**Background**
Walkers and travellers want aerial video without a separate equipment case. They need a foldable camera quadcopter that goes in a shoulder bag, is ready within a minute and warns of obstacles. The maker is a consumer-plastics moulder with an electronics assembly line.

**Goals**
- Hover for 28 minutes on one battery.
- Give full thrust of at least twice the weight, for wind and climbing.
- Keep the picture level and free of visible shake. The camera must look straight down and 20° up, and correct 20° of roll and 30° of yaw each way.
- Report obstacles in every horizontal direction out to 15 m, looking at each direction at least every 5 s.
- Open, fold and change batteries by hand, without tools. The arms must stay open at full thrust.
- Let the pilot tell nose from tail at dusk.

**Constraints**
- Volume: 50,000 a year.
- Factory cost: at most 70 US dollars, battery included.
- Take-off mass: at most 350 g.
- Folded, with propellers fitted: within a bag pocket of 260 x 100 x 100 mm.
- On a hard floor, the camera stays at least 10 mm clear at any angle.
- Use in dry weather, 0 to 40 °C.
- The battery charges outside the craft through a USB-C socket (8.94 x 3.26 mm). Its housing must be of a UL 94 V-0 grade.
- Video is stored on a microSD card (15 x 11 x 1 mm) that the user can take out.
- Tooling: no more than three side-moving cores in any mould.
- Labour: assembly is by hand at benches, without robots.

# The design

### What 28 minutes and 350 g demand

I budget 310 g. Each rotor then hovers at 0.310 × 9.81 / 4 = 0.76 N and gives 1.52 N at twice the weight.

With 126 mm propellers the air moves at √(0.76 / (2 × 1.2 × 0.01247)) = 5.0 m/s, so the ideal power is 3.8 W a rotor. At an assumed 55% propeller and 75% drive efficiency, four rotors draw 37 W. About 9 W for electronics makes 46 W.

Two 3.8 V, 3,000 mAh cells hold 22.8 Wh, or 29.7 minutes. They set the body's size: stacked, they are 32 x 66 x 20.4 mm.

The flight board must land the craft by itself before the pack is empty. Sinking 120 m at 2 m/s takes 60 s; with 30 s to spare, that asks about 46 × 90 / 3,600 = 1.15 Wh. The landing starts when 1.2 Wh is left, after (22.8 − 1.2) / 46 × 60 = 28.2 minutes of hover. The flight board must also keep the craft no more than 120 m above its take-off point. Neither function is in the model yet.

### Fitting four arms into the pocket

| Choice | Taken | Alternative, and why it loses |
|---|---|---|
| Arm levels | Front arms 34.7 mm above the rear ones, so they fold over each other | One level puts a motor seat beside an arm: 10.1 + 4.5 = 14.6 mm more a side, 116 mm wide |
| Propeller | 126 mm, two blades | 100 mm needs 26% more rotor power: 56 W, under 25 minutes |
| Obstacle sensing | One rangefinder on a turning head | Eight fixed ones weigh 8 × 2.7 = 22 g, leave 45° between beams and cost eight modules |
| Head wiring | A lead that twists, with end stops | A slip ring turns endlessly but adds cost; ±185° already covers the circle |
| Arm lock | Sprung detent | Four lock buttons add pieces and a second hand movement |

Each arm is 96 mm from hinge to rotor and folds 120° about an upright pin. Open, the motors stand 290 mm apart on the diagonal. The front legs and the rear lamps reach the same ground plane.

### Hinges that hold against thrust

At its top speed of 14,000 rpm a rotor gives 0.76 × (14,000 / 9,300)² = 1.72 N. That tips the arm about the inner edge of its seat with 1.72 × (96 + 5.5) = 175 N mm. A 1 mm wire spring, compressed from 7.9 to 5.8 mm, gives about 37 N. It presses the knuckle onto an 11 mm seat, which holds 37 × 5.5 = 204 N mm. A 7 mm seat would hold only 130.

The same spring lifts a two-lobed follower into notches in a fixed cam. The notches lie 6° beyond each stop, so the arm is pressed home at both ends. I expect the detent to let go near 0.2 N m.

The arm is a 9 x 15.5 mm channel with 1.1 mm walls. A cemented cover closes it. Away from the slot on top, the closed box has a twist constant of 4A²t/p = 1,280 mm⁴, against 16 mm⁴ for the open channel.

### A level, quiet camera

Yaw, roll and pitch each have a hollow 12 mm direct-drive motor, rated 1 mN m and 2 at peak. Even if all 17 g of the gimbal sat on the pitch axis, 10 mm ahead of the yaw axis, a 20° tilt would ask 0.017 × 9.81 × 10 × sin 20° = 0.57 mN m. The same mass 3 mm off the roll or pitch axis asks 0.5.

Four hollow silicone dampers carry the gimbal plate. I estimate a bounce of 70 Hz. The rotors hover at 155 Hz, so about 1 / ((155/70)² − 1) = a quarter of the shake passes.

### Rotor and turret drives

Hover needs 3.8 / 0.55 = 7 W at 974 rad/s, or 7 mN m; the motors are rated 11. Twice the thrust needs about 14 mN m at 13,200 rpm, against 17 mN m and 14,000 rpm. Each shaft runs in two 2 x 5 mm ball bearings.

A geared stepper turns the head through 12 and 28 teeth. Starting some 10 g at 12 mm radius to 180°/s in 0.05 s takes 0.09 mN m; the drive is rated 6 at the head. Pegs on the wheel meet fingers on the pinion at ±185°.

### Materials and processes at 50,000 a year

| Pieces | Material | Process and what it asks |
|---|---|---|
| Shells, frame, hatch, button, grille, arms, covers, camera and turret housings | ABS | Injection moulding; thin even walls, draft. The turret body uses all three side cores |
| Battery tray, lid | ABS V0 | Injection moulding, then ultrasonic welding |
| Light bar, lamp lenses, turret window | PC | Injection moulding |
| Gimbal plate, links, pod caps | PC-ABS | Injection moulding |
| Hubs, hinge cams | PA6-GF30 | Injection moulding; stiff under screws and spring |
| Blades, turret gears | PA6 | Injection moulding |
| Hinge followers | Acetal | Injection moulding; slides on the nylon cam |
| Dampers | Silicone | Pressed, stripped off a core pin |
| Hinge pins, springs | Stainless 304 | Sawn and ground tube; coiled wire |
| Heat sink | Aluminium 6063-T6 | Extruded, sawn, drilled, anodised |
| Nine board types | FR4 | Etched, reflowed |

The cost aim settles ABS for most pieces: it moulds easily, cements with solvent and takes thread-forming screws directly, without inserts.

Motors, cells, camera, rangefinder, stepper, blade plug, bearings and screws are bought.

### Wires through things that turn

Three phase wires and two lamp wires run along each arm, under a hood round the knuckle and through a window in the flank. A loop inside takes up the 14 mm that folding brings in. They are soldered straight to the speed controller, which saves plugs. Flat leads 0.1 mm thick pass the gimbal's hollow shafts and lie untwisted at mid-travel.

### Building and servicing it

1. Fit the flight board, heat sink and grille to the bottom shell, then the gimbal.
2. Press in the hinge pins and lower the finished arms onto them.
3. Fit the speed controller; solder and plug its wires while both boards lie open. Then fit the frame and battery plug.
4. Build the turret, button and satellite board into the top shell; press in the cams.
5. Plug in the satellite board's lead and close the shells. Drive four hinge screws up through the pins and six shell screws from below.
6. Fit the propellers and slide in the battery.

The battery leaves through the tail when two latches are pinched. Two screws free a pair of blades.

### Check against the brief

| Target | Verdict |
|---|---|
| 28 min hover | To be tested; by calculation 28.2 min until the craft lands itself, 29.7 to an empty pack. Both rest on assumed efficiencies; a shortfall asks for larger cells |
| Thrust twice the weight | To be tested; torque and speed allow it, but the cells must be rated for the pack's 19 A |
| Camera travel | Met: 92° down, 22° up, roll ±24°, yaw ±34° |
| Level, shake-free picture | To be tested |
| Obstacles to 15 m, every 5 s | Cover and timing met while level: about 4.1 s at worst, just beside dead astern. At 20° of tilt the beam is 15 × sin 20° = 5 m off height at 15 m, so the head must be levelled or the tilt limited. The module is rated 20 m; range to be tested |
| By hand, no tools | Met: about 0.2 / 0.096 = 2 N at the motor frees an arm, two pinched latches the battery. Readiness within a minute is to be timed |
| Arms stay open | Met by calculation: 204 against 175 N mm, if the spring keeps 175 / 5.5 = 32 N after tolerance and creep; its drawing must ask for that |
| Nose from tail | Met in colour: white lamps in front, blue behind; their reach at dusk is to be tested |
| 50,000 a year | The processes suit it; bench hours, with 77 screws a craft, must be worked out |
| 70 dollars | Not costed, which must be done from quotes before moulds are ordered; the single rangefinder, twisting lead, detents and ABS serve it |
| 350 g | 310 g budgeted; to be weighed |
| Pocket 260 x 100 x 100 | Met: 232 x 87 x 87 mm, blades in line with the arms |
| Camera 10 mm clear | Met: 15 mm at full roll, under the end of a pod |
| Dry, 0 to 40 °C | To be tested; vents and grille are open, with no seals |
| USB-C, V-0 housing | Socket met: its opening is 9.4 x 3.7 mm. V-0 not shown: an ABS grade that is rated V-0 at the 1 mm wall must be named |
| microSD | Met: 12 x 2.2 mm slot with a nail notch in the left flank |
| Three side cores | Met: three at most, as for the turret body's window and two sets of louvres |
| Hand assembly | Met: screws, press fits, glue, solder and bench welds |

Trade-offs and open points:
- The flight time leaves under two minutes in reserve, and a craft that runs empty aloft falls. The self-landing takes most of that reserve and limits the height to 120 m. Before release it must be tested with cold and worn packs, which give out sooner and need an earlier landing. Its 30 s to spare cover ground up to 30 × 2 = 60 m below the take-off point; over deeper valleys the craft can still run empty aloft, so the instructions must forbid flying there. That hazard stays open until a downward rangefinder, not in the model yet, can time the landing.
- The rear arms must fold before the front ones.
- The motor screws end 0.45 mm below the windings and the blade screws 0.55 mm above them, so a longer screw does damage; spare blades must come with their own.
- A confirmed pin list for the video chip is missed, and the model doesn't have it. The supplier must confirm the list, and the flight board's tracks must be checked against it before boards are ordered.

design.py (build123d, millimetres) builds the pieces and their assembly, and ends with product, the parts list, where each made piece names the folder of its shop programs. Its other words: bodies: what moves as one, the first standing still; joins: how the copies of a body hold; joints: a tree, each at 0 in the pose drawn; after: joints that move first; holds_by: the pair that keeps a setting, or hand, or load; stops: copies that meet at the end of a range; couples: gears, screws, belts and cables; followers: pushed along until they touch; springs: their two ends; cables: drawn only; order: each copy with the way it comes from, and how far; show: about six seconds of the product at work; comes_out: pulls right out; limbs: a latch, tab or flap that bends as part of its piece; yearly: how many are made in a year; spec: the ratings, loads, sizes and flows of such a product; drives: what moves each axis; tools: tool points with their payload; balances: it walks, flies, swims or balances. Part 1 of 4:

FILE: design.py
"""W5 folding camera quadcopter. The nose points to -y; the craft's left side is +x."""
import math
from functools import cache

from build123d import *


# ---------------------------------------------------------------- sizes
DRAFT, RIB_DRAFT, LEAST_DRAFT, SKIN, RIB, PLAY, RUNNING, LEAD_IN = 1, 0.7, 0.55, 1.2, 1, 0.1, 0.25, 0.3
PILOT, SCREW_HOLE, HEAD_ROOM, BOSS_D, WELL_D = 1.35, 1.9, 3.6, 3.6, 5.8  # for 1.7 mm thread-forming screws
SMALL_PILOT, SMALL_HOLE, SMALL_HEAD_ROOM, SMALL_BOSS_D = 1.1, 1.6, 3, 3  # for 1.4 mm ones
M16, M16_HOLE, M16_HEAD = 1.6, 1.8, (3.2, 1.3)
THIN_BOARD, BOARD = 0.8, 1
CORNER_R, ROOT_R = SKIN / 2, SKIN / 4  # inside corners between walls, and the roots of ribs
SHUT_OFF, GATE_POCKET = 3.5, 0.5  # the lean of edges on which a mould's halves shut, and the room for a gate's scar

# Body
SEAM_FRONT, SEAM_REAR, SEAM_STEP = 56.5, 21, (-12, 20)  # the shells meet high in front and low behind
CHIN, CHIN_EDGE, BELLY, BELLY_EDGE, HALF_WIDTH = 46.5, 2.6, 6, 3, 23
TOP_DRAFT, BOTTOM_DRAFT, FACET_SLOPE = 0.7, 3.5, 1.5
NOSE_PLAN = [(0, -86.8, 80), (19.5, -84.8, 8.5), (HALF_WIDTH, -66, 40)]
CHIN_PLAN = [(19, -53.5), (HALF_WIDTH, -49.5)]
KEEL_START, KEEL_RISE, KEEL = -26, 12.5, [(15.8, 0), (30, 19), (30, 90)]  # the belly climbs toward the gimbal bay, between two bevels
TAIL_PLAN = [(HALF_WIDTH, 51, 2), (16.5, 60, 8), (0, 63.5, 40)]
ROOF = [(-90, 13.6, 60, 0.7), (-76, 16.2, 64.6, 0.9), (-60, 17, 66.8, 1.1), (-40, 17.2, 67.4, 1.2), (-18, 17.2, 67.1, 1.2),
        (4, 17.3, 66.2, 1.2), (26, 17.5, 64.8, 1.2), (46, 17.5, 63.1, 1.3), (66, 16.6, 60, 1.5)]  # y, crease x, crease z, crown
TAIL_BEVEL, TAIL_BEVEL_SLOPE = [(39.5, 17.8, 63.7), (46.5, 15.5, 63.3), (66, 14.6, 60.3)], 1.1  # y, x, z: the crease steps inward at the tail
FRONT_SHOULDER = [(18, -52.4), (37, -51.6, 2), (37.6, -39, 4), (33, -21.8, 2), (28, -18.4, 6), (18, -5)]
FRONT_LUG = [(18, -52.4), (37, -51.6, 2), (37.6, -39, 4), (31.5, -33, 2), (26, -30.8, 2), (18, -30.8)]
FRONT_SHOULDER_TOP, FRONT_LUG_BOTTOM = 60.5, 41.5
REAR_SHOULDER = [(18, 20.6), (29.8, 25, 1.5), (31.6, 33, 8), (37, 40, 2), (37.2, 51.5, 3), (32.3, 56.4, 3), (18, 57.6)]
REAR_SHOULDER_TOP, SHOULDER_CHAMFER = 28, 1.6
HATCH_PLAN, HATCH_FLOOR, HATCH_GAP = [(14.3, -64.5, 7), (14.3, -21, 14), (9.5, -10.5, 6)], 61.7, 0.2
BUTTON_Y, BUTTON_W, BUTTON_L, BUTTON_STOP, BUTTON_TRAVEL = 32.5, 13, 10, 62.6, 0.25
BUTTON_FOOT = BUTTON_STOP - SKIN - 0.25  # the play keeps the stop from pressing the switch
LIGHT_HALF, LIGHT_TOP = 16, 59.3
LIGHT_BACK, LIGHT_STOP = SKIN + 1.25, SEAM_FRONT + 1  # the bar's depth, and the top of the guides that back it
GILLS, GILL_W, GILL_Z = (20, 31), 1.4, (31, 41)
SCOOP_R, SCOOP_DEPTH, SCOOP_RUN = 20, 1.4, 6  # hollows for the fingers round the battery's latches
BAY_HALF, BAY_SILL, BAY_ROUND, BAY_STEP = 14, 15, 9.4, -55.5
GRILLE_Y, GRILLE_HALF, GRILLE_FOOT, GRILLE_SLOTS = -46, 18, 12.6, range(17, 42, 3)  # lets the air in behind the gimbal
VENTS, VENT_HALF, VENT_W = (-18, -11, -4), 10, 2.2
NOSE_SCREW, MID_SCREW, REAR_SCREW = (18.3, -63), (18.7, -28), (24.5, 53.6)
MID_SCREW_SEAT, SCREW_FLOOR = 44, 1.6
HATCH_SCREWS = [(9, -57), (-9, -57), (0, -17)]
SEAM_TONGUES, FRAME_REST = (-56, 21.5), -20
RAIL = (16, 16.9, -8, 39)  # over the battery

DECK, FRAME_HALF, FRAME_FRONT, FRAME_WALL_TOP, FRAME_CUP = 31, 18.9, -24, 44, 2
FRAME_SCREWS = [(13, 13), (7, 55.2)]
FLIGHT_Z, FLIGHT_SCREWS = 14, [(11.5, -28), (11.5, 5.5)]
FLIGHT_PLAN = [(-14.5, -44.2, 1), (14.5, -44.2, 1), (14.5, -17, 1), (18.6, -17, 1), (18.6, 1, 1), (14.5, 1, 1), (14.5, 9.5, 2), (-14.5, 9.5, 2)]
FLIGHT_SOCKETS, FLIGHT_AERIALS = dict(esc=(0, 6), satellite=(-6.8, -41.1), gimbal=(6.8, -41.1), flow=(0, 6.6)), [(1.2, -14.9), (-11.5, -14.9)]
FLIGHT_TOP, UPRIGHT_PLUG, FLAT_PLUG = FLIGHT_Z + BOARD, 6.3, 0.9  # how far from their boards the wires leave a JST SH and a JST SUR plug
CARD_Y, CARD_SLOT, NAIL_NOTCH = -8, (12, 2.2), (7, 4.2)  # for a microSD card, 15 x 11 x 1
CHIP_W, CHIP_H, PAD_H, SINK_LENGTH, SINK_HALF, SINK_FIN = 10, 1, 1, 20, 14.3, 4
ESC_Z, ESC_PLAN, ESC_SCREWS = 22, (-17.5, 17.5, 16.5, 52, 2), [(14.3, 19.7), (14.3, 48.8)]
ESC_POWER_PADS, ESC_SOCKET, ESC_BRIDGES, ESC_LAMP_PADS = [(2.6, 19.6), (-2.6, 19.6)], (0, 48.6), [(6.8, 28.2), (6.8, 40.4)], [(15.7, 25), (15.7, 40.5)]
PHASE_PITCH, WIRE_FORK = 4.2, (15.4, 32.2, 1.6, 15)  # x, y, slot and top of the forks that hold the rear arms' wires
GPS_SOCKETS = dict(flight=(0, -11.2), stepper=(10.2, -11.2), finder=(-10.2, -11.2), home=(-5, -11.2))
GPS_Z, GPS_PLAN, GPS_SCREWS, GROMMET = 57.3, (-15, 15, -14, 42.5, 2), [(11.3, -4.2), (11.3, 38.7)], (5.2, 3.6, 0.8)
GROMMET_SLEEVE = (2.4, 1.8)
PATCH_Y, PATCH_W, PATCH_H, SWITCH_W, SWITCH_H = 8, 18, 4, 5.2, 1.5
FLOW_Y, FLOW_W, FLOW_H, FLOW_LENS = 24, 8.5, 4, 5
NOSE_BOARD_Y, NOSE_BOARD_HALF, NOSE_BOARD_H = -81, 11.5, 12.4
NOSE_GUIDE = (NOSE_BOARD_HALF + 1.4, NOSE_BOARD_Y + 1.1, CHIN + SKIN + 6)  # outer x, back and shoulder of the board's slotted guides

# Battery
PACK_HALF, PACK_FRONT, PACK_RIM, PACK_WALL = 17.4, -22.5, 53.7, 1
PACK_TAIL = [(PACK_HALF, 58, 2), (15.5, 59.9, 6), (0, 63.1, 40)]
CELL, CELL_Y, PACK_BOARD_Y, PACK_BOARD = (32, 66, 10.2), -13.4, -16.8, (31.6, 21.6)  # 1.3 is left over the cells for swelling
CELL_LANDS = {"plus": (-8.5, 11, 7, 4.4), "middle": (8, 10, 6, 6), "minus": (-8.5, 3.4, 7, 4.4)}  # x, y, width and height on the battery board's back
PIN_SHIELD, CHARGE_LAMP, PACK_LEAD_IN = (-14.4, 2, 48.2), (9, -15.8, 1.4), (0.6, 1.2)  # the shield hangs between the socket's pins and the upper cell
LATCH_ROOT, LATCH_X, LATCH_T, LATCH_H, CATCH_Y, CATCH_X, BARB, LATCH_SWING = 26.5, 18.4, 1.7, 8, 42, 20.4, 0.8, 4.5
PAD_X, PAD_RIBS, PAD_LIP = 21.4, (46.2, 48.2), (22.7, 50.2, 51.6)  # the finger pad's face, the y of its ribs, and x, from and to of the lip that it pulls on
PLUG_W, PLUG_H, PLUG_X, PLUG_Z, BLADES, BLADE_PITCH = 16, 5.6, -6.3, 50.7, 6, 2.4
PLUG_FLANGE, SOCKET_FLANGE = (0.9, -25, -24.2), (0.9, -21.2, -20.4)  # how far they stand out, from, to
USB_X, USB_W, USB_H = 9, 9.4, 3.7  # room for a USB-C socket, 8.94 x 3.26, flush with the lid; the pack is charged out of the craft

# Arms, each along x from its hinge, z = 0 at its underside; the side that folds against the body is +y
FRONT_HINGE, REAR_HINGE = (29, -42, 42.2), (29, 44.5, 7.5)
ARM_LENGTH, ARM_SWEEP, ARM_FOLD = 96, 32.5, 120
ARM_HALF, ARM_HEIGHT, ARM_WALL, COVER = 4.5, 15.5, 1.1, 1.1
SEAT_R, SEAT_HEIGHT, SEAT_BLEND, SEAT_PLATE = 10.1, 9, 10, 1.4
FRONT_ARM = dict(neck=(3.6, SEAM_FRONT - 0.3 - FRONT_HINGE[2]), step=(14.5, 22), heel=13.4, heel_lean=12, slot=(40, 63), stop=(9.8, 11), box_end=35.3)
REAR_ARM = dict(neck=(2.8, SEAM_REAR - 0.3 - REAR_HINGE[2]), step=(17, 26), heel=25, heel_lean=30, slot=(43, 66), stop=(15, 19), box_end=34.9)
SLOT_W = 2.6
COVER_SCREWS, COVER_WELL = (33, 73), 7.5
NECK_RIBS, WIRE_WAY, HOOD_R = (9.4, 12.8), 3.6, 8.6  # the wires run under the ribs, then under a hood round the knuckle
WIRE_WINDOW = (-7.5, 4.5)  # in the flank, from and to beside the hinge
LEG_LENGTH, LEG_HOLLOW, LEG_BLEND = FRONT_HINGE[2], 27, 2.5
LEG_SCREWS, LEG_WELL = [(ARM_LENGTH + 0.6, 5.6), (ARM_LENGTH + 0.6, -5.6)], 2.7
LEG_TOP, LEG_TIP = (3.6, 6.4), (4.1, 5.2, 7.2)  # back, half width and crown, from the rotor's axis
LENS_HALF, LENS_Z, LENS_BACK, LEG_BOARD, LEG_BOARD_X, LEG_BOARD_Z = 4, (-10, 5), 7.2, (7, 15), 4.85, -9
AERIAL, AERIAL_AT = (3, 14, 0.3), (4.93, -2.3, -18)  # a flexible strip on the leg's inner back wall
LAMP_R, LAMP_FLANGE_R, LAMP_HEIGHT = 7.7, 8.6, REAR_HINGE[2]
LAMP_RIBS = (35, 90, 145, -35, -90, -145)  # back the lamp all round, as it is a foot

# Hinges, heights from the shells' seam
KNUCKLE_D, KNUCKLE_BORE, KNUCKLE_FLOOR, COLLAR_D, COLLAR_H = 11.2, 7.6, -9.5, 5.2, 4.8  # the collar bears on the pin, inside the spring
KNUCKLE_SEAT, SEAT_GROOVE, ARM_GAP, STOP_BOX = 11, (5.6, 8.2, 2), 0.4, 6
PIN_D, PIN_BORE, PIN_LENGTH, PIN_PRESS, PIN_PLAY, HINGE_SCREW, HINGE_HEAD_ROOM = 3, 2.2, 11.6, 0.04, 0.15, (2, 16), 4.2  # the pin is a tube, screwed to the cam
CAM_D, CAM_H, CAM_PILOT, CAM_SPIGOT, CAM_SPIGOT_H, CAM_PRESS, CAM_BOSS = 7.6, 1.7, 1.6, (6.2, 4.4, 0.8), 2.4, 0.06, 9.4  # the oblong spigot is right either way round
LOBE_H, LOBE_FROM, LOBE_TIP, LOBE_FOOT, OVER_CENTRE = 0.7, 1.9, 5, 20, 6  # the last three are angles
FOLLOWER_D, FOLLOWER_H, FOLLOWER_DROP, KEY_W, KEY_R = 7.4, 1.7, 0.29, 1.6, 4.5  # at either stop the lobes still stand on their ramps
FOLLOWER_FLAT = FOLLOWER_D / 2 - GATE_POCKET  # two flats keep the gate's scar off the bore, either way round
SPRING_D, SPRING_WIRE, SPRING_FREE, SPRING_COILS = 7.3, 1, 7.9, 2  # 37 N: the detent lets go at about 0.2 N m
SPRING_FITTED = -CAM_H - FOLLOWER_DROP - FOLLOWER_H - KNUCKLE_FLOOR
PIN_FOOT = -CAM_H - PIN_LENGTH

# Motors and propellers, the motor's heights from its seat, the hub's from the bell's top
BELL_D, BELL_FOOT, BELL_TOP, BELL_PLATE, BELL_WINDOWS, BELL_WINDOW = 20, 0.5, 9.3, 2.4, 5, (7.6, 1.3, 3.2)  # a window's place and half axes
BASE_H, MOTOR_PCD, SHAFT_D, STATOR_D, STATOR_Z, TEETH, POLES = 1.8, 12, 2, 15.4, (2.6, 6.1), 12, 14
MOTOR_SCREWS = (0, 120, 240)
PIVOT, POST_D, EYE_D, EYE_H, HUB_PLATE, HUB_TOP, PROP_ANGLE = 5, 3.6, 6.2, 2.3, 3.9, 4.9, 25
BLADE = [(1.5, 4.6, 0, 0, 2), (6, 5.4, 0, 2, 1.9), (12, 10.5, -0.5, 15, 1.5), (19, 15, -1, 17, 1.3), (28, 16, -1, 14, 1.15),
         (39, 14, -1, 11.5, 1), (49.5, 10.8, -1.5, 9.5, 0.9), (55, 7.6, -2.2, 8.5, 0.85), (58, 3.6, -3, 8, 0.8)]  # x, chord, sweep, pitch, thickness
BLADE_EDGE, BLADE_CAMBER, BLADE_FOLD = 0.5, 0.045, 90

# Gimbal
YAW_Y, PITCH_Y, GIMBAL_Z = -63, -73, 29.5
CAMERA_W, CAMERA_H, CAMERA_FRONT, CAMERA_SPLIT, CAMERA_BACK, CAMERA_R, CAMERA_WALL = 19.2, 17.5, 8.3, 5.5, 7, 3.2, 1.1
CAMERA_PANEL, LENS_D = (16.2, 14.4, 0.4), 9.4
MODULE_W, MODULE_BACK, CAMERA_SCREW = 9, 3.2, (6.2, 5.6)
POD_D, POD_OUT, POD_CAP = 15.2, 17.2, 1
GM_D, GM_LENGTH, GM_FLAT, GM_SHAFT, GM_SHAFT_FLAT, GM_BORE = 12, 4.8, 5.5, 4.2, 1.85, 3  # the gimbal motors
GM_FLANGE, GM_SCREWS, GM_THREAD = 10.4, [(3.8, 0), (-3.8, 0)], 1.9  # tapped in the rotor's flange and in the case's back
GM_GAP, GM_LIP, GM_GRIP, GM_RING, LEAD_HOLE = 0.3, 1.7, 2.6, 14.6, 3.4
GM_OUT, GM_BACK = GM_LIP + GM_GAP, GM_LIP + GM_LENGTH
YAW_RANGE, ROLL_RANGE, PITCH_RANGE = (-34, 34), (-24, 24), (-22, 92)  # from stop to stop
LUG_R, LUG_W, LUG_H, YAW_LUG, ROLL_LUG, PITCH_LUG = (6.4, 7.7), 1.6, 1.4, 90, 180, -110  # the stop lugs and their angles
POD_IN = CAMERA_W / 2 + GM_GAP
YOKE_BAR, YOKE_HALF_H, YOKE_SINK, YAW_ARM_Z, YAW_ARM_T, YAW_ARM_HALF, YAW_ARM_NOSE = 11.8, 3, 1.1, 42.7, 2.5, 6, 4.2
ROLL_FACE = PITCH_Y + YOKE_BAR + GM_GRIP + GM_GAP
YAW_FACE = YAW_ARM_Z + YAW_ARM_T + GM_GAP
PLATE_Z, PLATE_T = 52.4, SKIN
DAMPERS, DAMPER_NECK, DAMPER_D, DAMPER_WALL, DAMPER_EAR = [(8, -76), (12.6, -58.6)], 4.2, 5.8, 0.5, 3.1  # hollow, 30 Shore A: the gimbal bounces at 70 Hz, the rotors hover at 155
GIMBAL_BOARD_Z, GIMBAL_BOARD, GIMBAL_SCREWS = 55.6, (-14, 14, -78.5, -52.5, 2), [(9, -69.5)]
GIMBAL_SOCKETS = dict(flight=(0, -55.6), camera=(0, -68.2), yaw=(-5.2, -59.4), roll=(-5.2, -66), pitch=(5.2, -59.4), gyro=(5.2, -66))
NOSE_LAMP_PADS, GYRO_PADS = [(-1.4, -76.9), (1.4, -76.9)], (-3, 0)
IDLER = (3, 7, 3)  # bearing 683
FLEX_T = 0.1  # the flat leads that twist in the shafts are one layer of polyimide, and lie untwisted at mid-travel

# Turret
TURRET_Y, TURRET_Z, TURRET_SPLIT, TURRET_HEIGHT, TURRET_FLOOR, NECK_D = -40, 71, 14.2, 16.2, 1.4, 21
TURRET_PLAN = [(12.8, -13.8, 3.5), (14, 0, 50), (12.6, 13, 6), (0, 14.2, 50)]
WINDOW_T, WINDOW_RIM = 1.1, (0.7, 0.5)  # the rim's width and height
SILL_POCKET = (-3, 3, -13.1)  # middle, width and front of the pocket behind the sill that takes the scar of the window's gate
NECK_GAP, THRUST_D, NECK_GATE, GATE_TRACK_D = 0.3, 9.4, 6.2, 16  # the head rides on a collar; the hatch is gated beside it
WINDOW_HALF, WINDOW_SILL, OPTICS_Z, RECEIVER, EMITTER = 8.8, 2.5, 8.2, (3.2, 9), (-5.2, 3.8)  # x, diameter; the sill leaves a whole wall under the receiver
LOUVRES, LOUVRE_HALF, LOUVRE_H, LOUVRE_X = [3.4 + 1.5 * k for k in range(7)], 7, 0.8, 13.1
FINDER, TURRET_SCREWS = (17, -12.4, -2.5, 3, 13.4), [(7, 7.5)]  # width, front, back, bottom, top
FINDER_BOARD_W = 20  # the rangefinder's board stands out at both sides, and drops in between ribs
SPINDLE_D, SPINDLE_BORE, SPINDLE_FLAT, BUSH_Z = 7, 4.4, 3.1, 65.3
MODULE, WHEEL_TEETH, PINION_TEETH, GEAR_SHIFT, GEAR_Z, GEAR_W = 0.5, 28, 12, 0.3, 62.2, 2.9
# The pinion's fingers meet the wheel's pegs only at the ends of the turret's travel, so its lead cannot be wound up
TURRET_STOP, PEG_D, PEG_R, PEG_ANGLE, FINGER_W, FINGER_R, FINGER_ANGLE, STOP_H = 185, 1.3, 5.6, 160, 1.6, 4.9, 74.5, 1.3
HOME_R, HOME_MAGNET, HALL, HALL_HOLE = 6.8, (3, 1.5), (4, 3, 1.5), (-3, -28.5)  # a magnet and a Hall switch find straight ahead
STEPPER_ANGLE, STEPPER_D, STEPPER_LENGTH, STEPPER_EAR, STEPPER_SHAFT = 45, 8, 14, 6, 2


# ---------------------------------------------------------------- shapes that many pieces share
def tan(degrees):
    return math.tan(math.radians(degrees))


def polar(radius, degrees):
    return radius * math.cos(math.radians(degrees)), radius * math.sin(math.radians(degrees))


def flipped(corners):
    return [(-c[0], *c[1:]) for c in reversed(corners)]


def both(half):
    """A whole outline from its half on the +x side."""
    return half + flipped([c for c in half if c[0]])


def pairs(spots):
    return [(side * x, y) for x, y in spots for side in (1, -1)]


def oblong(x0, x1, y0, y1, r=0):
    return [(x0, y0, r), (x1, y0, r), (x1, y1, r), (x0, y1, r)]


def grown(corners, by):
    """The corners (x, y, radius) of an outline, moved outward."""
    spots = [Vector(c[0], c[1]) for c in corners]
    hand = math.copysign(1, sum(a.cross(b).Z for a, b in zip(spots, spots[1:] + spots[:1])))
    out = []
    for before, here, after, corner in zip(spots[-1:] + spots, spots, spots[1:] + spots[:1], corners):
        u, v = (here - before).normalized(), (after - here).normalized()
        moved = here + Vector(u.Y + v.Y, -u.X - v.X) * (hand * by / (1 + u.dot(v)))
        radius = corner[2] if len(corner) > 2 else 0
        out.append((moved.X, moved.Y, radius and max(radius + by * hand * math.copysign(1, u.cross(v).Z), 0.3)))
    return out


def outline(corners, z=0, grow=0):
    """A closed wire of lines and corner arcs."""
    corners = grown(corners, grow)
    spots, ends = [Vector(c[0], c[1], z) for c in corners], []
    for before, here, after, (_, _, radius) in zip(spots[-1:] + spots, spots, spots[1:] + spots[:1], corners):
        u, v = (before - here).normalized(), (after - here).normalized()
        half = math.radians(u.get_angle(v)) / 2
        run = radius / math.tan(half)
        ends.append((here + u * run, here + (u + v).normalized() * (radius / math.sin(half) - radius), here + v * run) if radius else (here,))
    edges = []
    for corner, following in zip(ends, ends[1:] + ends[:1]):
        edges += [Edge.make_three_point_arc(*corner)] if len(corner) == 3 else []
        edges += [Edge.make_line(corner[-1], following[0])] if (corner[-1] - following[0]).length > 1e-6 else []
    return Wire(edges)


def prism(corners, z0, z1, draft=0, grow=0, on=Plane.XY):
    """The outline at z0, drawn to z1 and narrowing by the draft on its way."""
    with BuildPart() as feature:
        if draft:
            loft([Face(outline(corners, z0, grow)), Face(outline(corners, z1, grow - abs(z1 - z0) * tan(draft)))], ruled=True)
        else:
            extrude(Face(outline(corners, z0, grow)), z1 - z0, dir=(0, 0, 1))
    return on * feature.solid()


def block(x0, x1, y0, y1, z0, z1, draft=0, r=0, on=Plane.XY):
    return prism(oblong(x0, x1, y0, y1, r), z0, z1, draft, on=on)


def post(x, y, d, z0, z1, draft=0, on=Plane.XY):
    """A round pin of diameter d at z0, narrowing toward z1."""
    height, standing = abs(z1 - z0), (Align.CENTER, Align.CENTER, Align.MIN)
    with BuildPart(Plane((x, y, z0), x_dir=(1, 0, 0), z_dir=(0, 0, z1 - z0))) as feature:
        if draft:
            Cone(d / 2, d / 2 - height * tan(draft), height, align=standing)
        else:
            Cylinder(d / 2, height, align=standing)
    return on * feature.solid()


def turned(profile, x=0, y=0, on=Plane.XY):
    """The outline (radius, z, corner radius) revolved about the upright through x, y."""
    with BuildPart() as feature:
        revolve(Face(Plane.XZ * outline(profile)), Axis.Z)
    return on * feature.solid().translate((x, y, 0))


def keyed(d, flat, z0, z1, on=Plane.XY, draft=0):
    """A round pin or bore with a flat on its +y side, narrowing toward z1."""
    return post(0, 0, d, z0, z1, draft, on) & block(-d, d, -d, flat, z0, z1, draft, on=on)


def mouth(x, y, d, z, way, on=Plane.XY):
    """The lead-in of a bore that opens at z, upward (1) or downward (-1)."""
    return post(x, y, d + 4 * LEAD_IN, z + way * LEAD_IN, z - way * 1.5 * LEAD_IN, 45, on)


def seams(solid, these, those):
    """The edges in which faces of the first kind meet faces of the second; a kind is told by a face's normal and middle."""
    first, second = ({edge for face in solid.faces() if kind(face.normal_at(), face.center()) for edge in face.edges()} for kind in (these, those))
    return [edge for edge in solid.edges() if edge in first and edge in second]


def rib(x0, x1, y0, y1, tip, root, lean=RIB_DRAFT):
    """A flat-sided rib that thickens from its tip toward its root."""
    with BuildPart() as feature:
        add(block(x0, x1, y0, y1, tip, root))
        draft(feature.faces().filter_by(Axis.Z, reverse=True), Plane((0, 0, tip), z_dir=(0, 0, root - tip)), -lean)
    return feature.solid()


def roots(part, least=5):
    """The long edges in which the last feature meets the part."""
    return part.edges(Select.NEW).filter_by(lambda edge: edge.length > least)


def flipped_over(solids):
    return [s.mirror(Plane.YZ) for s in solids]


def left_and_right(*solids):
    return [*solids, *flipped_over(solids)]


SIDE = Plane.YZ  # outlines (y, z), drawn along x
FRONT = Plane.XZ  # outlines (x, z), drawn along -y
REAR = Plane((0, 0, 0), x_dir=(-1, 0, 0), z_dir=(0, 1, 0))  # outlines (-x, z), drawn along +y


# ---------------------------------------------------------------- the body's skin
def body_plan(front, rear_grow):
    """The outline at the front seam's height; the part behind the step leans out or in to meet the rear seam."""
    rear = grown(both([(HALF_WIDTH, 0), (HALF_WIDTH, SEAM_STEP[1]), *TAIL_PLAN]), rear_grow)
    return both([*front, (HALF_WIDTH, SEAM_STEP[0]), *rear[1:len(TAIL_PLAN) + 1], (0, *rear[len(TAIL_PLAN) + 1][1:])])


@cache
def roof(inset=0.0):
    """The crowned back and the two long facets."""
    sections = []
    for y, x, z, crown in ROOF:
        x, z = x - inset * 0.55, z - inset * 1.02
        foot = x + (z - 40) / FACET_SLOPE
        corners = [(-x, y, z), (-foot, y, 40), (-foot, y, 0), (foot, y, 0), (foot, y, 40), (x, y, z)]
        sections.append(Wire([Edge.make_three_point_arc((x, y, z), (0, y, z + crown), (-x, y, z)), *(Edge.make_line(a, b) for a, b in zip(corners, corners[1:]))]))
    return Solid.make_loft(sections)


def below_seam():
    return prism([(-120, -30), (100, -30), (100, SEAM_REAR), (SEAM_STEP[1], SEAM_REAR), (SEAM_STEP[0], SEAM_FRONT), (-120, SEAM_FRONT)], -70, 70, on=SIDE)


def upper_wall(inset=0.0):
    drop = (SEAM_FRONT - SEAM_REAR) * tan(TOP_DRAFT)
    return prism(body_plan(NOSE_PLAN, -drop), SEAM_REAR - 5, 72, TOP_DRAFT, drop + 5 * tan(TOP_DRAFT) - inset)


def shoulder_cap(plan, z0, top, inset=0.0):
    edge = top - SHOULDER_CHAMFER - inset * 0.4
    lean = (edge - z0) * tan(DRAFT)
    return prism(plan, z0, edge, DRAFT, -inset).fuse(prism(plan, edge, top - inset, 36, -inset - lean))


def tail_bevel(inset=0.0):
    """What is cut off the roof's edge at the tail."""
    sections = []
    for y, x, z in TAIL_BEVEL:
        x, z = x - inset * 0.74, z - inset * 0.67
        sections.append(Face(Wire.make_polygon([(x - 3, y, z + 3 * TAIL_BEVEL_SLOPE), (x + 12, y, z - 12 * TAIL_BEVEL_SLOPE), (x + 12, y, z + 3 * TAIL_BEVEL_SLOPE)])))
    with BuildPart() as bevel:
        loft(sections, ruled=True)
    return bevel.solid()


@cache
def upper_skin(inset=0.0):
    """The top shell as one solid, or with an inset the room under it."""
    with BuildPart() as skin:
        add(upper_wall(inset))
        add(roof(inset), mode=Mode.INTERSECT)
        if inset:  # where the roof meets the nose and the tail
            fillet(seams(skin.part, lambda way, _: way.Z > 0.9, lambda way, _: abs(way.Z) < 0.1), CORNER_R)
        add(left_and_right(tail_bevel(inset)), mode=Mode.SUBTRACT)
        add(left_and_right(shoulder_cap(FRONT_SHOULDER, SEAM_FRONT - bool(inset), FRONT_SHOULDER_TOP, inset)))
        if not inset:  # the front shoulders' roots
            fillet(skin.edges(Select.NEW).filter_by(lambda edge: edge.center().Z > SEAM_FRONT + PLAY), CORNER_R)
        add(left_and_right(shoulder_cap(REAR_SHOULDER, SEAM_REAR - bool(inset), REAR_SHOULDER_TOP, inset)))
    return skin.part


@cache
def lower_skin(inset=0.0):
    """The bottom shell as one solid, or with an inset the room in it."""
    flare = (SEAM_FRONT - SEAM_REAR) * tan(BOTTOM_DRAFT)
    top, edge = SEAM_FRONT + 4, BELLY + BELLY_EDGE + inset * 0.4
    grow = 4 * tan(BOTTOM_DRAFT) - inset
    belly = [(x, y, *(r and r + 2 * inset for r in radius)) for x, y, *radius in body_plan(CHIN_PLAN, flare)]  # the tail's corners are rounder inside
    nose, jaw = both([*NOSE_PLAN, (HALF_WIDTH, -45)]), CHIN + CHIN_EDGE + inset * 0.3
    with BuildPart() as chin:
        add(prism(nose, jaw, CHIN + inset, 30, grow - (top - jaw) * tan(BOTTOM_DRAFT)))
        if inset:
            fillet(chin.edges().group_by(Axis.Z)[0], CORNER_R)
    with BuildPart() as skin:
        add(prism(belly, top, edge, BOTTOM_DRAFT, grow))
        if inset == SKIN:  # the front wall's upright corners
            fillet(skin.edges().filter_by(lambda corner: corner.center().Y < -45 and abs(corner.tangent_at().Z) > 0.9), 2 * SKIN)
        add(prism(belly, edge, BELLY + inset, 35, grow - (top - edge) * tan(BOTTOM_DRAFT)))
        add(Pos(0, KEEL_START, BELLY) * Rot(-KEEL_RISE, 0, 0) * prism(both(KEEL), -120, 60, grow=-inset, on=FRONT), mode=Mode.INTERSECT)
        if inset == SKIN:  # round the floor and the keel
            fillet(seams(skin.part, lambda way, _: way.Z < -0.9, lambda way, _: way.Z > -0.9), CORNER_R)
        add(prism(nose, top, jaw, BOTTOM_DRAFT, grow))
        add(chin.part)
    return skin.part


# ---------------------------------------------------------------- shells
STEPPER_AT = Vector(0, TURRET_Y) + Vector(polar(MODULE * (WHEEL_TEETH + PINION_TEETH) / 2, STEPPER_ANGLE))
STEPPER_SCREWS = [tuple(STEPPER_AT + Vector(polar(STEPPER_EAR, STEPPER_ANGLE + turn)))[:2] for turn in (90, -90)]
HATCH_UNDER = HATCH_FLOOR - SKIN
PACK_TOP, LATCH_FOOT = PACK_RIM + PACK_WALL, PACK_RIM - LATCH_H


def hatch_well(grow=0.0):
    with BuildPart() as well:
        add(prism(both(HATCH_PLAN), 71, HATCH_FLOOR - grow, DRAFT, grow + 0.05))
        fillet(well.edges().group_by(Axis.Z)[0], CORNER_R + grow)
    return well.solid()


def button_outline(grow=0.0):
    return grown(oblong(-BUTTON_W / 2, BUTTON_W / 2, BUTTON_Y - BUTTON_L / 2, BUTTON_Y + BUTTON_L / 2, 2.4), grow)


def light_window(grow=0.0):
    top = LIGHT_TOP + grow
    return prism([(-LIGHT_HALF - grow, SEAM_FRONT - 1), (LIGHT_HALF + grow, SEAM_FRONT - 1), (LIGHT_HALF + grow, top, 1.2), (-LIGHT_HALF - grow, top, 1.2)], 79, 92, on=FRONT)


def shoulder_relief():
    """Room under the front shoulders' tails for the folded arms."""
    return left_and_right(block(HALF_WIDTH + 0.4, 42, -33.5, -8, SEAM_FRONT - 1, FRONT_HINGE[2] + ARM_HEIGHT + 0.3, 3))


def battery_window(reach=80):
    wing, low, high = 27, LATCH_FOOT - 0.3, PACK_TOP + 0.3
    half = [(PACK_HALF + 0.3, DECK - 0.1), (PACK_HALF + 0.3, low), (wing, low), (wing, PACK_RIM + 0.3), (PACK_HALF + 0.3, PACK_RIM + 0.3), (PACK_HALF + 0.3, high)]
    return prism(both(half), CATCH_Y + 2, reach, -RIB_DRAFT, on=REAR)


def finger_scoops(reach=80):
    deep = SCOOP_R + SCOOP_DEPTH
    scoop = turned([(0, CATCH_Y), (SCOOP_R, CATCH_Y), (deep, CATCH_Y + SCOOP_RUN), (deep + (reach - CATCH_Y - SCOOP_RUN) * tan(DRAFT), reach), (0, reach)], -HALF_WIDTH - SCOOP_R, PACK_RIM - LATCH_H / 2, REAR)
    return left_and_right(scoop & block(0, HALF_WIDTH + 2, 0, reach, DECK, 70))


def cam_spigot(x=0, y=0, turn=ARM_FOLD / 2):
    """Its outline; the long side points midway between the cam's notches."""
    length, width, radius = CAM_SPIGOT
    return [(*tuple(Vector(x, y) + Vector(u, v).rotate(Axis.Z, turn))[:2], r) for u, v, r in oblong(-length / 2, length / 2, -width / 2, width / 2, radius)]


def gills(reach=30):
    return [prism(oblong(y - GILL_W / 2, y + GILL_W / 2, *GILL_Z, 0.6), HALF_WIDTH - 2.5, reach, on=SIDE) for y in GILLS]


def make_top_shell():
    hinges = pairs([FRONT_HINGE[:2]]), pairs([REAR_HINGE[:2]])
    with BuildPart() as room:
        add(upper_skin(SKIN))
        add(hatch_well(SKIN), mode=Mode.SUBTRACT)
        fillet(room.edges(Select.NEW), CORNER_R)
        add(left_and_right(rib(*RAIL, PACK_TOP + 0.3, 70)), mode=Mode.SUBTRACT)
        fillet(roots(room), ROOT_R)
        add(prism(button_outline(0.25 + RIB), BUTTON_STOP, 70, -DRAFT), mode=Mode.SUBTRACT)
        for spots, seam in zip(hinges, (SEAM_FRONT, SEAM_REAR)):  # sockets of the hinge cams
            add([post(x, y, CAM_BOSS, seam - 1, seam + 7, -DRAFT) for x, y in spots], mode=Mode.SUBTRACT)
            fillet(roots(room, 25), ROOT_R)
        add([post(x, y, BOSS_D, SEAM_FRONT - 1, 70, -RIB_DRAFT) for x, y in pairs([NOSE_SCREW])], mode=Mode.SUBTRACT)
        add([post(x, y, BOSS_D, SEAM_REAR - 1, REAR_SHOULDER_TOP, -RIB_DRAFT) for x, y in pairs([REAR_SCREW])], mode=Mode.SUBTRACT)
        add(left_and_right(block(REAR_SCREW[0] - 1.5, REAR_SCREW[0] + 1.5, REAR_SCREW[1], 59, SEAM_REAR - 1, REAR_SHOULDER_TOP, -RIB_DRAFT)), mode=Mode.SUBTRACT)
        add([post(x, y, BOSS_D, GPS_Z + THIN_BOARD + GROMMET[2], 70, -RIB_DRAFT) for x, y in pairs(GPS_SCREWS)], mode=Mode.SUBTRACT)
        fillet(roots(room), ROOT_R)
        add(left_and_right(block(CATCH_X, 25, CATCH_Y, 55, LATCH_FOOT - 4.5, 70, -LEAST_DRAFT),  # catches of the battery's latches, and the backing of the scoops
                           block(5, 6, NOSE_BOARD_Y - 1.2, NOSE_BOARD_Y + 1, CHIN + SKIN + NOSE_BOARD_H + PLAY, 70, -DRAFT)), mode=Mode.SUBTRACT)
    with BuildPart() as shell:
        add(upper_skin())
        add(room.part, mode=Mode.SUBTRACT)
        add(below_seam(), mode=Mode.SUBTRACT)
        add([post(x, y, BOSS_D, MID_SCREW_SEAT + SCREW_FLOOR, 70, -RIB_DRAFT) & roof(SKIN / 2) for x, y in pairs([MID_SCREW])])
        add([hatch_well(), light_window(PLAY), battery_window(), *finger_scoops(), *shoulder_relief(), *left_and_right(*gills())], mode=Mode.SUBTRACT)
        add(prism(button_outline(0.25), BUTTON_STOP - 1, 70, -DRAFT), mode=Mode.SUBTRACT)
        add(prism(button_outline(0.1), BUTTON_STOP + 2, 68, -35), mode=Mode.SUBTRACT)
        for spots, seam in zip(hinges, (SEAM_FRONT, SEAM_REAR)):
            add([prism(cam_spigot(x, y, math.copysign(ARM_FOLD / 2 - ARM_SWEEP, -x * y)), seam - 1, seam + CAM_SPIGOT_H + PLAY, grow=-CAM_PRESS / 2) for x, y in spots], mode=Mode.SUBTRACT)
        add([post(x, y, CAM_SPIGOT[1] - 0.4, SEAM_REAR, REAR_SHOULDER_TOP - SKIN, DRAFT) for x, y in hinges[1]], mode=Mode.SUBTRACT)  # cored out over the cams
        add([post(x, y, HINGE_SCREW[0] + 0.4, SEAM_FRONT, SEAM_FRONT + PIN_FOOT + HINGE_SCREW[1] + 0.2, DRAFT) for x, y in hinges[0]], mode=Mode.SUBTRACT)  # room for the screws' points
        for spots, z, depth in ((pairs([NOSE_SCREW]), SEAM_FRONT, 5.4), (pairs([MID_SCREW]), MID_SCREW_SEAT + SCREW_FLOOR, 6.5), (pairs([REAR_SCREW]), SEAM_REAR, 5.4),
                                (pairs(GPS_SCREWS), GPS_Z + THIN_BOARD + GROMMET[2], 4.4)):
            add([post(x, y, PILOT + 0.06, z - 0.5, z + depth, LEAST_DRAFT) for x, y in spots], mode=Mode.SUBTRACT)
        add([post(x, y, WELL_D + 0.3, HATCH_FLOOR - 0.5, HATCH_FLOOR + SKIN, DRAFT) for x, y in HATCH_SCREWS])  # collars pilot the hatch, and so the gears' centres
        add([room for x, y in HATCH_SCREWS for room in (post(x, y, BOSS_D + PLAY, HATCH_FLOOR, HATCH_FLOOR + 2, -DRAFT), mouth(x, y, BOSS_D, HATCH_FLOOR + SKIN, 1))], mode=Mode.SUBTRACT)
        floor_holes = [(*at, SCREW_HOLE) for at in HATCH_SCREWS] + [(*at, M16_HOLE) for at in STEPPER_SCREWS] + [(0, TURRET_Y, 5), (*HALL_HOLE, 5), (STEPPER_AT.X, STEPPER_AT.Y, 4.1)]
        add([post(x, y, d, HATCH_UNDER - 0.5, HATCH_FLOOR + 0.5) for x, y, d in floor_holes], mode=Mode.SUBTRACT)
    return shell.part


def lug_top(hinge, arm):
    return hinge[2] + arm["neck"][0]


def over_lug(plan, hinge, arm, seam):
    """The open side of a shoulder: it flares from the lug's rim to the seam, and the box behind the arm ends on its lean."""
    rim, away = lug_top(hinge, arm) - ARM_GAP, math.copysign(1, hinge[1])
    return prism(plan, rim, seam + 1, -SHUT_OFF, (rim - seam) * tan(DRAFT)) - block(0, arm["box_end"] + tan(SHUT_OFF), hinge[1], hinge[1] + away * 20, rim - 1, seam + 2, SHUT_OFF)


def lower_shoulder(plan, hinge, arm, bottom, seam):
    """The lug under an arm, with the knuckle's seat, the box that stops the open arm and the rib that stops the folded one."""
    (x, y, _), away, top = hinge, math.copysign(1, hinge[1]), lug_top(hinge, arm)
    place = lambda u, v, turn=0: tuple(Vector(x, y) + Vector(u, -away * v).rotate(Axis.Z, away * (ARM_SWEEP - turn)))[:2]
    swing = [place(-4, -ARM_HALF), place(30, -ARM_HALF), (60, y - away * 40), (10, y - away * 40), (10, place(-4, -ARM_HALF)[1])]
    box = oblong(18, x + 1.1, y + away * STOP_BOX, y + away * (STOP_BOX + RIB)), [place(u, v) for u, v, _ in oblong(4.1, 10.6, -ARM_HALF - 1.4, -ARM_HALF)]
    with BuildPart() as hollow:
        add(prism(plan, bottom + SKIN, seam + 1, -DRAFT, -SKIN - 0.4))
        add([prism(wall, seam + 1, bottom, -RIB_DRAFT) for wall in box], mode=Mode.SUBTRACT)
    with BuildPart() as shoulder:
        add(prism(plan, seam, bottom, DRAFT))
        add(hollow.part, mode=Mode.SUBTRACT)
        add([prism(swing, top - ARM_GAP, seam + 1, -RIB_DRAFT), block(arm["box_end"], 45, -70, 70, top - ARM_GAP, seam + 1, -SHUT_OFF)], mode=Mode.SUBTRACT)
        add([side & block(0, HALF_WIDTH + 0.03, -70, 70, seam, bottom, -RIB_DRAFT) for side in (prism(plan, seam, bottom, DRAFT), over_lug(plan, hinge, arm, seam))])  # the flank leans the other way here
        add([post(x, y, KNUCKLE_SEAT, top, bottom + 0.5, -DRAFT), block(20, x + 1.5, y - away * (KNUCKLE_SEAT / 2 - 0.3), y + away * (STOP_BOX + 0.4), top - ARM_GAP, bottom + 0.5, -DRAFT)])  # tied to the flank
        inside, outside, depth = SEAT_GROOVE
        add(post(x, y, outside, top, top - depth, DRAFT) - post(x, y, inside, top + 1, top - depth - 1, -DRAFT), mode=Mode.SUBTRACT)
        near, far = arm["stop"]
        add(prism([place(u, v, ARM_FOLD) for u, v, _ in oblong(near, far, ARM_HALF, 9.6)], bottom + 0.5, top + 2, RIB_DRAFT))
    return shoulder.part


def screw_groove(grow=0.0):
    """The channel in the flank through which the middle screws go up."""
    x, y = MID_SCREW
    r = HEAD_ROOM / 2 + grow
    return prism([(x - r, y - r, r), (x + 8, y - r), (x + 8, y + r), (x - r, y + r, r)], MID_SCREW_SEAT + grow / SKIN * SCREW_FLOOR, 0, -RIB_DRAFT)


def screw_wells(grow=0.0):
    return [post(x, y, HEAD_ROOM + 2 * grow, seam - SCREW_FLOOR * (1 - grow / SKIN), 0, -RIB_DRAFT) for at, seam in ((NOSE_SCREW, SEAM_FRONT), (REAR_SCREW, SEAM_REAR)) for x, y in pairs([at])]


def gimbal_bay():
    """The opening in the chin and in the belly's front wall."""
    half = [(BAY_ROUND, YAW_Y - BAY_ROUND, 9), (BAY_ROUND, BAY_STEP, 1), (BAY_HALF, BAY_STEP, 1), (BAY_HALF, -48.5)]
    return prism(both(half), BAY_SILL, CHIN + 3, -DRAFT)


def wire_windows():
    """The hoods swing in through these as the arms fold."""
    return left_and_right(*(block(HALF_WIDTH - 4, HALF_WIDTH + 0.3, *(hinge[1] + math.copysign(1, hinge[1]) * end for end in WIRE_WINDOW), lug_top(hinge, arm) - ARM_GAP, seam + 1, -RIB_DRAFT)
                            for hinge, arm, seam in ((FRONT_HINGE, FRONT_ARM, SEAM_FRONT), (REAR_HINGE, REAR_ARM, SEAM_REAR))))


def card_slot(reach=24):
    """The slot, and a notch in which a nail reaches the card's ridge."""
    return [prism(oblong(CARD_Y - width / 2, CARD_Y + width / 2, FLIGHT_TOP, FLIGHT_TOP + height, radius), 18.9, reach, on=SIDE) for (width, height), radius in ((CARD_SLOT, 0.4), (NAIL_NOTCH, 1.5))]

def make_bottom_shell():
    floor, chin, deck = BELLY + SKIN, CHIN + SKIN, DECK - SKIN
    guide_x, guide_y, guide_z = NOSE_GUIDE
    bosses = [(x, y, top) for spots, top in ((FLIGHT_SCREWS, FLIGHT_Z), (ESC_SCREWS, ESC_Z), (FRAME_SCREWS, deck - FRAME_CUP)) for x, y in pairs(spots)]
    with BuildPart() as room:
        add(lower_skin(SKIN))
        add(left_and_right(screw_groove(SKIN)), mode=Mode.SUBTRACT)
        fillet(roots(room, 20).group_by(Axis.Y)[-1], CORNER_R)
        add(left_and_right(rib(17.2, 25, FRAME_REST - 0.45, FRAME_REST + 0.45, deck, BELLY)), mode=Mode.SUBTRACT)  # carries the frame's front
        fillet(roots(room, 10), ROOT_R)
        add(screw_wells(SKIN), mode=Mode.SUBTRACT)
        x, y = MID_SCREW
        add(left_and_right(prism([(x, y - 2.4), (x + 5, y - 2.4), (x + 5, y - 7.4)], MID_SCREW_SEAT + SCREW_FLOOR, BELLY, -RIB_DRAFT)), mode=Mode.SUBTRACT)  # a gusset behind each front lug
        add(left_and_right(block(NOSE_SCREW[0], 25, NOSE_SCREW[1] - 1.6, NOSE_SCREW[1] + 1.6, SEAM_FRONT, CHIN, -RIB_DRAFT),
                           block(GRILLE_HALF - 1.4, 25, GRILLE_Y - 1.1, GRILLE_Y + 2.1, 26, BELLY, -RIB_DRAFT),
                           block(NOSE_BOARD_HALF - 1.2, guide_x, -90, guide_y, guide_z, CHIN, -DRAFT)), mode=Mode.SUBTRACT)
        add(block(-FLOW_W / 2 - 1.1, FLOW_W / 2 + 1.1, FLOW_Y - FLOW_W / 2 - 1.1, FLOW_Y + FLOW_W / 2 + 1.1, floor + 2.5, BELLY, -DRAFT), mode=Mode.SUBTRACT)
    with BuildPart() as shell:
        add(lower_skin())
        add(left_and_right(lower_shoulder(FRONT_LUG, FRONT_HINGE, FRONT_ARM, FRONT_LUG_BOTTOM, SEAM_FRONT)))
        fillet(shell.edges(Select.NEW).filter_by(lambda edge: edge.center().Z < FRONT_LUG_BOTTOM + PLAY or edge.center().Y < FRONT_LUG[1][1]), CORNER_R)  # under and before the front lugs, where thrust pulls
        add(left_and_right(lower_shoulder(REAR_SHOULDER, REAR_HINGE, REAR_ARM, BELLY, SEAM_REAR)))
        add([post(x, y, WELL_D + 0.3, SEAM_REAR, BELLY + 0.5, -RIB_DRAFT) & prism(both([(60, 0), (60, REAR_SHOULDER[-2][1])]), 0, 30) for x, y in pairs([REAR_SCREW])])
        add(room.part, mode=Mode.SUBTRACT)
        add(below_seam(), mode=Mode.INTERSECT)
        add([post(x, y, BOSS_D, top, BELLY, -RIB_DRAFT) & lower_skin(SKIN / 2) for x, y, top in bosses])
        fillet(shell.edges(Select.NEW), ROOT_R)
        add(left_and_right(block(NOSE_BOARD_HALF - 0.6, guide_x, -90, guide_y, guide_z, LIGHT_STOP, DRAFT) & upper_wall(LIGHT_BACK + PLAY)))  # the guides rise behind the light bar
        x, y, slot, top = WIRE_FORK
        add(left_and_right(*(block(x + side * slot / 2, x + side * (slot / 2 + SKIN), y - 1.2, y + 1.2, top, BELLY + 0.5, -RIB_DRAFT) for side in (1, -1))))
        for y, seam, foot in ((SEAM_TONGUES[0], SEAM_FRONT, CHIN), (SEAM_TONGUES[1], SEAM_REAR, BELLY)):  # tongues that stand inside the top shell's wall
            inner = HALF_WIDTH - SKIN - 0.3
            add(left_and_right(block(inner - 1.6, inner, y - 0.5, y + 0.5, seam + 1.5, seam - 1, -RIB_DRAFT), block(inner - 1.7, 25, y - 0.55, y + 0.55, seam - 0.2, foot, -RIB_DRAFT) & lower_skin(SKIN / 2)))
        add([*left_and_right(screw_groove()), *screw_wells(), gimbal_bay(), *wire_windows(), *card_slot()], mode=Mode.SUBTRACT)
        add([post(x, y, PILOT, top + 0.5, top - 5.2) for x, y, top in bosses], mode=Mode.SUBTRACT)
        add(block(-GRILLE_HALF - PLAY, GRILLE_HALF + PLAY, GRILLE_Y - PLAY / 2, GRILLE_Y + RIB + PLAY / 2, GRILLE_FOOT, 27, -LEAST_DRAFT)
            & prism(both([GRILLE_PLAN[0][:2], (GRILLE_HALF + 4.4, GRILLE_FOOT + 12), (GRILLE_HALF + 4.4, 30)]), 40, 50, grow=PLAY / 2, on=FRONT), mode=Mode.SUBTRACT)
        add(block(-NOSE_BOARD_HALF - PLAY, NOSE_BOARD_HALF + PLAY, NOSE_BOARD_Y - THIN_BOARD - PLAY, NOSE_BOARD_Y + PLAY, chin, LIGHT_STOP + 1, -RIB_DRAFT), mode=Mode.SUBTRACT)
        add(block(-FLOW_W / 2 - PLAY / 2, FLOW_W / 2 + PLAY / 2, FLOW_Y - FLOW_W / 2 - PLAY / 2, FLOW_Y + FLOW_W / 2 + PLAY / 2, floor, floor + 3, -DRAFT), mode=Mode.SUBTRACT)
        add([block(-VENT_HALF, VENT_HALF, y - VENT_W / 2, y + VENT_W / 2, BELLY - 1, floor + 0.5, r=1) for y in VENTS], mode=Mode.SUBTRACT)
        holes = [(0, FLOW_Y, FLOW_LENS + 0.4, BELLY - 1, floor + 1)]
        holes += [(x, y, SCREW_HOLE, top - SCREW_FLOOR - 1, top + 1) for at, top in ((NOSE_SCREW, SEAM_FRONT), (MID_SCREW, MID_SCREW_SEAT + SCREW_FLOOR), (REAR_SCREW, SEAM_REAR)) for x, y in pairs([at])]
        for at, seam in ((FRONT_HINGE, SEAM_FRONT), (REAR_HINGE, SEAM_REAR)):
            foot = seam + PIN_FOOT
            holes += [(x, y, d, z0, z1) for x, y in pairs([at[:2]]) for d, z0, z1 in ((PIN_D - PIN_PRESS, foot - 1, foot + 5), (HINGE_HEAD_ROOM, foot - 2, foot))]
        holes += [(x, y, DAMPER_NECK, CHIN - 1, chin + 1) for x, y in pairs(DAMPERS)]
        add([post(*hole) for hole in holes], mode=Mode.SUBTRACT)
        add([mouth(x, y, PIN_D, lug_top(hinge, arm), 1) for hinge, arm in ((FRONT_HINGE, FRONT_ARM), (REAR_HINGE, REAR_ARM)) for x, y in pairs([hinge[:2]])], mode=Mode.SUBTRACT)
    return shell.part


def make_hatch():
    top = TURRET_Z - NECK_GAP
    with BuildPart() as room:
        add(roof(SKIN))
        add(post(0, TURRET_Y, NECK_D - 2 * SKIN, 60, top - SKIN, DRAFT))
        add(post(0, TURRET_Y, SPINDLE_D + 2.2, BUSH_Z, 72, -DRAFT), mode=Mode.SUBTRACT)
    with BuildPart() as hatch:
        add(prism(both(HATCH_PLAN), 64, 71, DRAFT, -HATCH_GAP))
        add(roof(), mode=Mode.INTERSECT)
        add(turned([(0, 67.6), (NECK_D / 2, 67.6), (NECK_D / 2 - 0.1, top, 0.6), (0, top)], 0, TURRET_Y))
        add(post(0, TURRET_Y, SPINDLE_D + 3.4, BUSH_Z, 68))
        add(room.part, mode=Mode.SUBTRACT)
        add([post(x, y, BOSS_D, HATCH_FLOOR, 70, -RIB_DRAFT) & roof(SKIN / 2) for x, y in HATCH_SCREWS])
        add(post(STEPPER_AT.X + 0.2, STEPPER_AT.Y + 0.2, 2, GEAR_Z + GEAR_W + STOP_H + 0.3, 70, -DRAFT) & roof(SKIN / 2))  # keeps the pinion on
        add([post(x, y, PILOT + 0.06, HATCH_FLOOR - 1, HATCH_FLOOR + 4.6, LEAST_DRAFT) for x, y in HATCH_SCREWS], mode=Mode.SUBTRACT)
        add(turned([(0, 60), (SPINDLE_D / 2 + PLAY / 2, 60), (SPINDLE_D / 2 + 0.16, top - LEAD_IN), (SPINDLE_D / 2 + 1.1, top + 0.7), (0, top + 0.7)], 0, TURRET_Y), mode=Mode.SUBTRACT)
    return hatch.part


def make_button():
    foot = BUTTON_FOOT
    with BuildPart() as button:
        add(prism(button_outline(), foot + 0.5, 70, 2))
        add(roof(0.1), mode=Mode.INTERSECT)
        add(prism(button_outline(1.1), foot, foot + SKIN))
        add(prism(button_outline(-1.1), foot - 1, BUTTON_STOP + 1.6, 2), mode=Mode.SUBTRACT)
        add(post(0, BUTTON_Y, 2, GPS_Z + THIN_BOARD + SWITCH_H, BUTTON_STOP + 2, -DRAFT))
    return button.part


def make_light_bar():
    with BuildPart() as bar:
        add(upper_wall())
        add(light_window(), mode=Mode.INTERSECT)
        add(block(-30, 30, -95, -70, 50, SEAM_FRONT), mode=Mode.SUBTRACT)
        add(upper_wall(SKIN + 0.15) & block(-LIGHT_HALF + 1.5, LIGHT_HALF - 1.5, -95, -70, SEAM_FRONT - 1.6, LIGHT_TOP - 0.3))  # flange behind the bottom shell's rim
        add(upper_wall(LIGHT_BACK), mode=Mode.SUBTRACT)
    return bar.part


GRILLE_PLAN = both([(13.6, GRILLE_FOOT, 0.5), (GRILLE_HALF, GRILLE_FOOT + 6, 1), (GRILLE_HALF, 52, 1), (13, HATCH_UNDER - PLAY, 1), (8, HATCH_UNDER - PLAY), (8, 53.5, 1.5)])


def make_grille():
    with BuildPart() as grille:
        with BuildSketch(FRONT.offset(-GRILLE_Y - RIB)):
            add(Face(outline(GRILLE_PLAN)))
            with Locations(*pairs([(7.4, z) for z in GRILLE_SLOTS])):
                SlotOverall(12.8, 1.5, mode=Mode.SUBTRACT)
        extrude(amount=RIB)
    return grille.part


def make_frame():
    under, inner = DECK - SKIN, PACK_HALF + 0.2
    plan = both([(FRAME_HALF, FRAME_FRONT, 1), (FRAME_HALF, 52, 2), (14.5, 58, 6), (0, 61, 40)])
    with BuildPart() as tunnel:
        add(block(-inner, inner, PACK_FRONT - 0.2, 70, DECK, 60, -LEAST_DRAFT, 2 * CORNER_R))
        fillet(tunnel.edges().group_by(Axis.Z)[0], CORNER_R)
    with BuildPart() as frame:
        add(prism(plan, under, PACK_TOP, LEAST_DRAFT))
        add(tunnel.part, mode=Mode.SUBTRACT)
        add(prism([(FRAME_FRONT + 4, 60), (FRAME_FRONT + 12, FRAME_WALL_TOP), (42, FRAME_WALL_TOP), (48, DECK), (70, DECK), (70, 60)], -25, 25, on=SIDE), mode=Mode.SUBTRACT)
        cheeks = [PLUG_X + side * (PLUG_W / 2 + 0.8) for side in (1, -1)]
        add([block(x - 1.3, x + 1.3, FRAME_FRONT - 2.3, FRAME_FRONT + 1.2, under, PACK_TOP, LEAST_DRAFT, 0.9) for x in cheeks])
        add(block(PLUG_X - PLUG_W / 2 - PLUG_FLANGE[0] - PLAY / 2, PLUG_X + PLUG_W / 2 + PLUG_FLANGE[0] + PLAY / 2, PLUG_FLANGE[1] - PLAY / 2, PLUG_FLANGE[2] + PLAY / 2, PLUG_Z - PLUG_H / 2, 60, -RIB_DRAFT), mode=Mode.SUBTRACT)
        add(block(PLUG_X - PLUG_W / 2 - PLAY / 2, PLUG_X + PLUG_W / 2 + PLAY / 2, -30, -20, PLUG_Z - PLUG_H / 2, 60, -RIB_DRAFT), mode=Mode.SUBTRACT)
        add([block(-12, 12, y0, y1, under - 1, DECK + 1, r=3) for y0, y1 in ((-18, -7), (-4, 7), (19, 32), (35, 48))], mode=Mode.SUBTRACT)
        add([post(x, y, WELL_D, under + 0.5, under - FRAME_CUP, DRAFT) for x, y in pairs(FRAME_SCREWS)])
        add([post(x, y, HEAD_ROOM, under - FRAME_CUP + SKIN, DECK + 1, -DRAFT) for x, y in pairs(FRAME_SCREWS)], mode=Mode.SUBTRACT)
        add([post(x, y, SCREW_HOLE, under - 3, DECK) for x, y in pairs(FRAME_SCREWS)], mode=Mode.SUBTRACT)
    return frame.part


# ---------------------------------------------------------------- battery
PACK_PLAN = both([(PACK_HALF, PACK_FRONT, 2 * PACK_WALL), *PACK_TAIL])


def latch():
    """A springy arm with its barb, and a ribbed pad that ends in a lip."""
    x0, x1, barb, pad, (lip, near, far) = LATCH_X, LATCH_X + LATCH_T, CATCH_X + BARB, CATCH_Y + 2.4, PAD_LIP
    ribs = [corner for y in PAD_RIBS for corner in ((PAD_X, y - 0.4), (PAD_X + 0.4, y - 0.2), (PAD_X + 0.4, y + 0.2), (PAD_X, y + 0.6))]
    return prism([(PACK_HALF - 0.6, LATCH_ROOT - 3.5), (x1, LATCH_ROOT - 1, 1), (x1, CATCH_Y - 4.5), (barb, CATCH_Y - 0.9), (barb, CATCH_Y - 0.35), (x1, CATCH_Y - 0.35), (x1 + 0.15, pad), (PAD_X, pad, 0.4), *ribs,
                  (PAD_X, near), (lip, near, 0.4), (lip, far, 0.6), (x0 + 1.2, far, 0.4), (x0, CATCH_Y - 2), (x0, LATCH_ROOT + 0.5, 0.5), (PACK_HALF - 0.6, LATCH_ROOT + 0.5)], PACK_RIM, LATCH_FOOT, RIB_DRAFT)


def socket_mouth():
    """The notch's outer edges lean, for the mould's shut-off."""
    half = PLUG_W / 2 + PLAY
    return block(PLUG_X - half, PLUG_X + half, PACK_FRONT, PACK_FRONT + 0.4, PLUG_Z - PLUG_H / 2 - PLAY, PACK_RIM + 1, -SHUT_OFF)


def socket_seat():
    """The notch for the socket, and the slots in which its flange takes the plug's push and pull."""
    half, (out, front, back), sill = PLUG_W / 2 + PLAY, SOCKET_FLANGE, PLUG_Z - PLUG_H / 2 - PLAY
    return [block(PLUG_X - half, PLUG_X + half, PACK_FRONT - 1, back + 1.5, sill, PACK_RIM + 1, -DRAFT), block(PLUG_X - half - out, PLUG_X + half + out, front - PLAY, back + PLAY / 2, sill, PACK_RIM + 1, -LEAST_DRAFT)]


def pack_lead_in(rise, run):
    """The bevel along the pack's upper front edge."""
    return prism([(PACK_FRONT - run, PACK_TOP - 2 * rise), (PACK_FRONT + 2 * run, PACK_TOP + rise), (PACK_FRONT - run, PACK_TOP + rise)], -20, 20, on=SIDE)
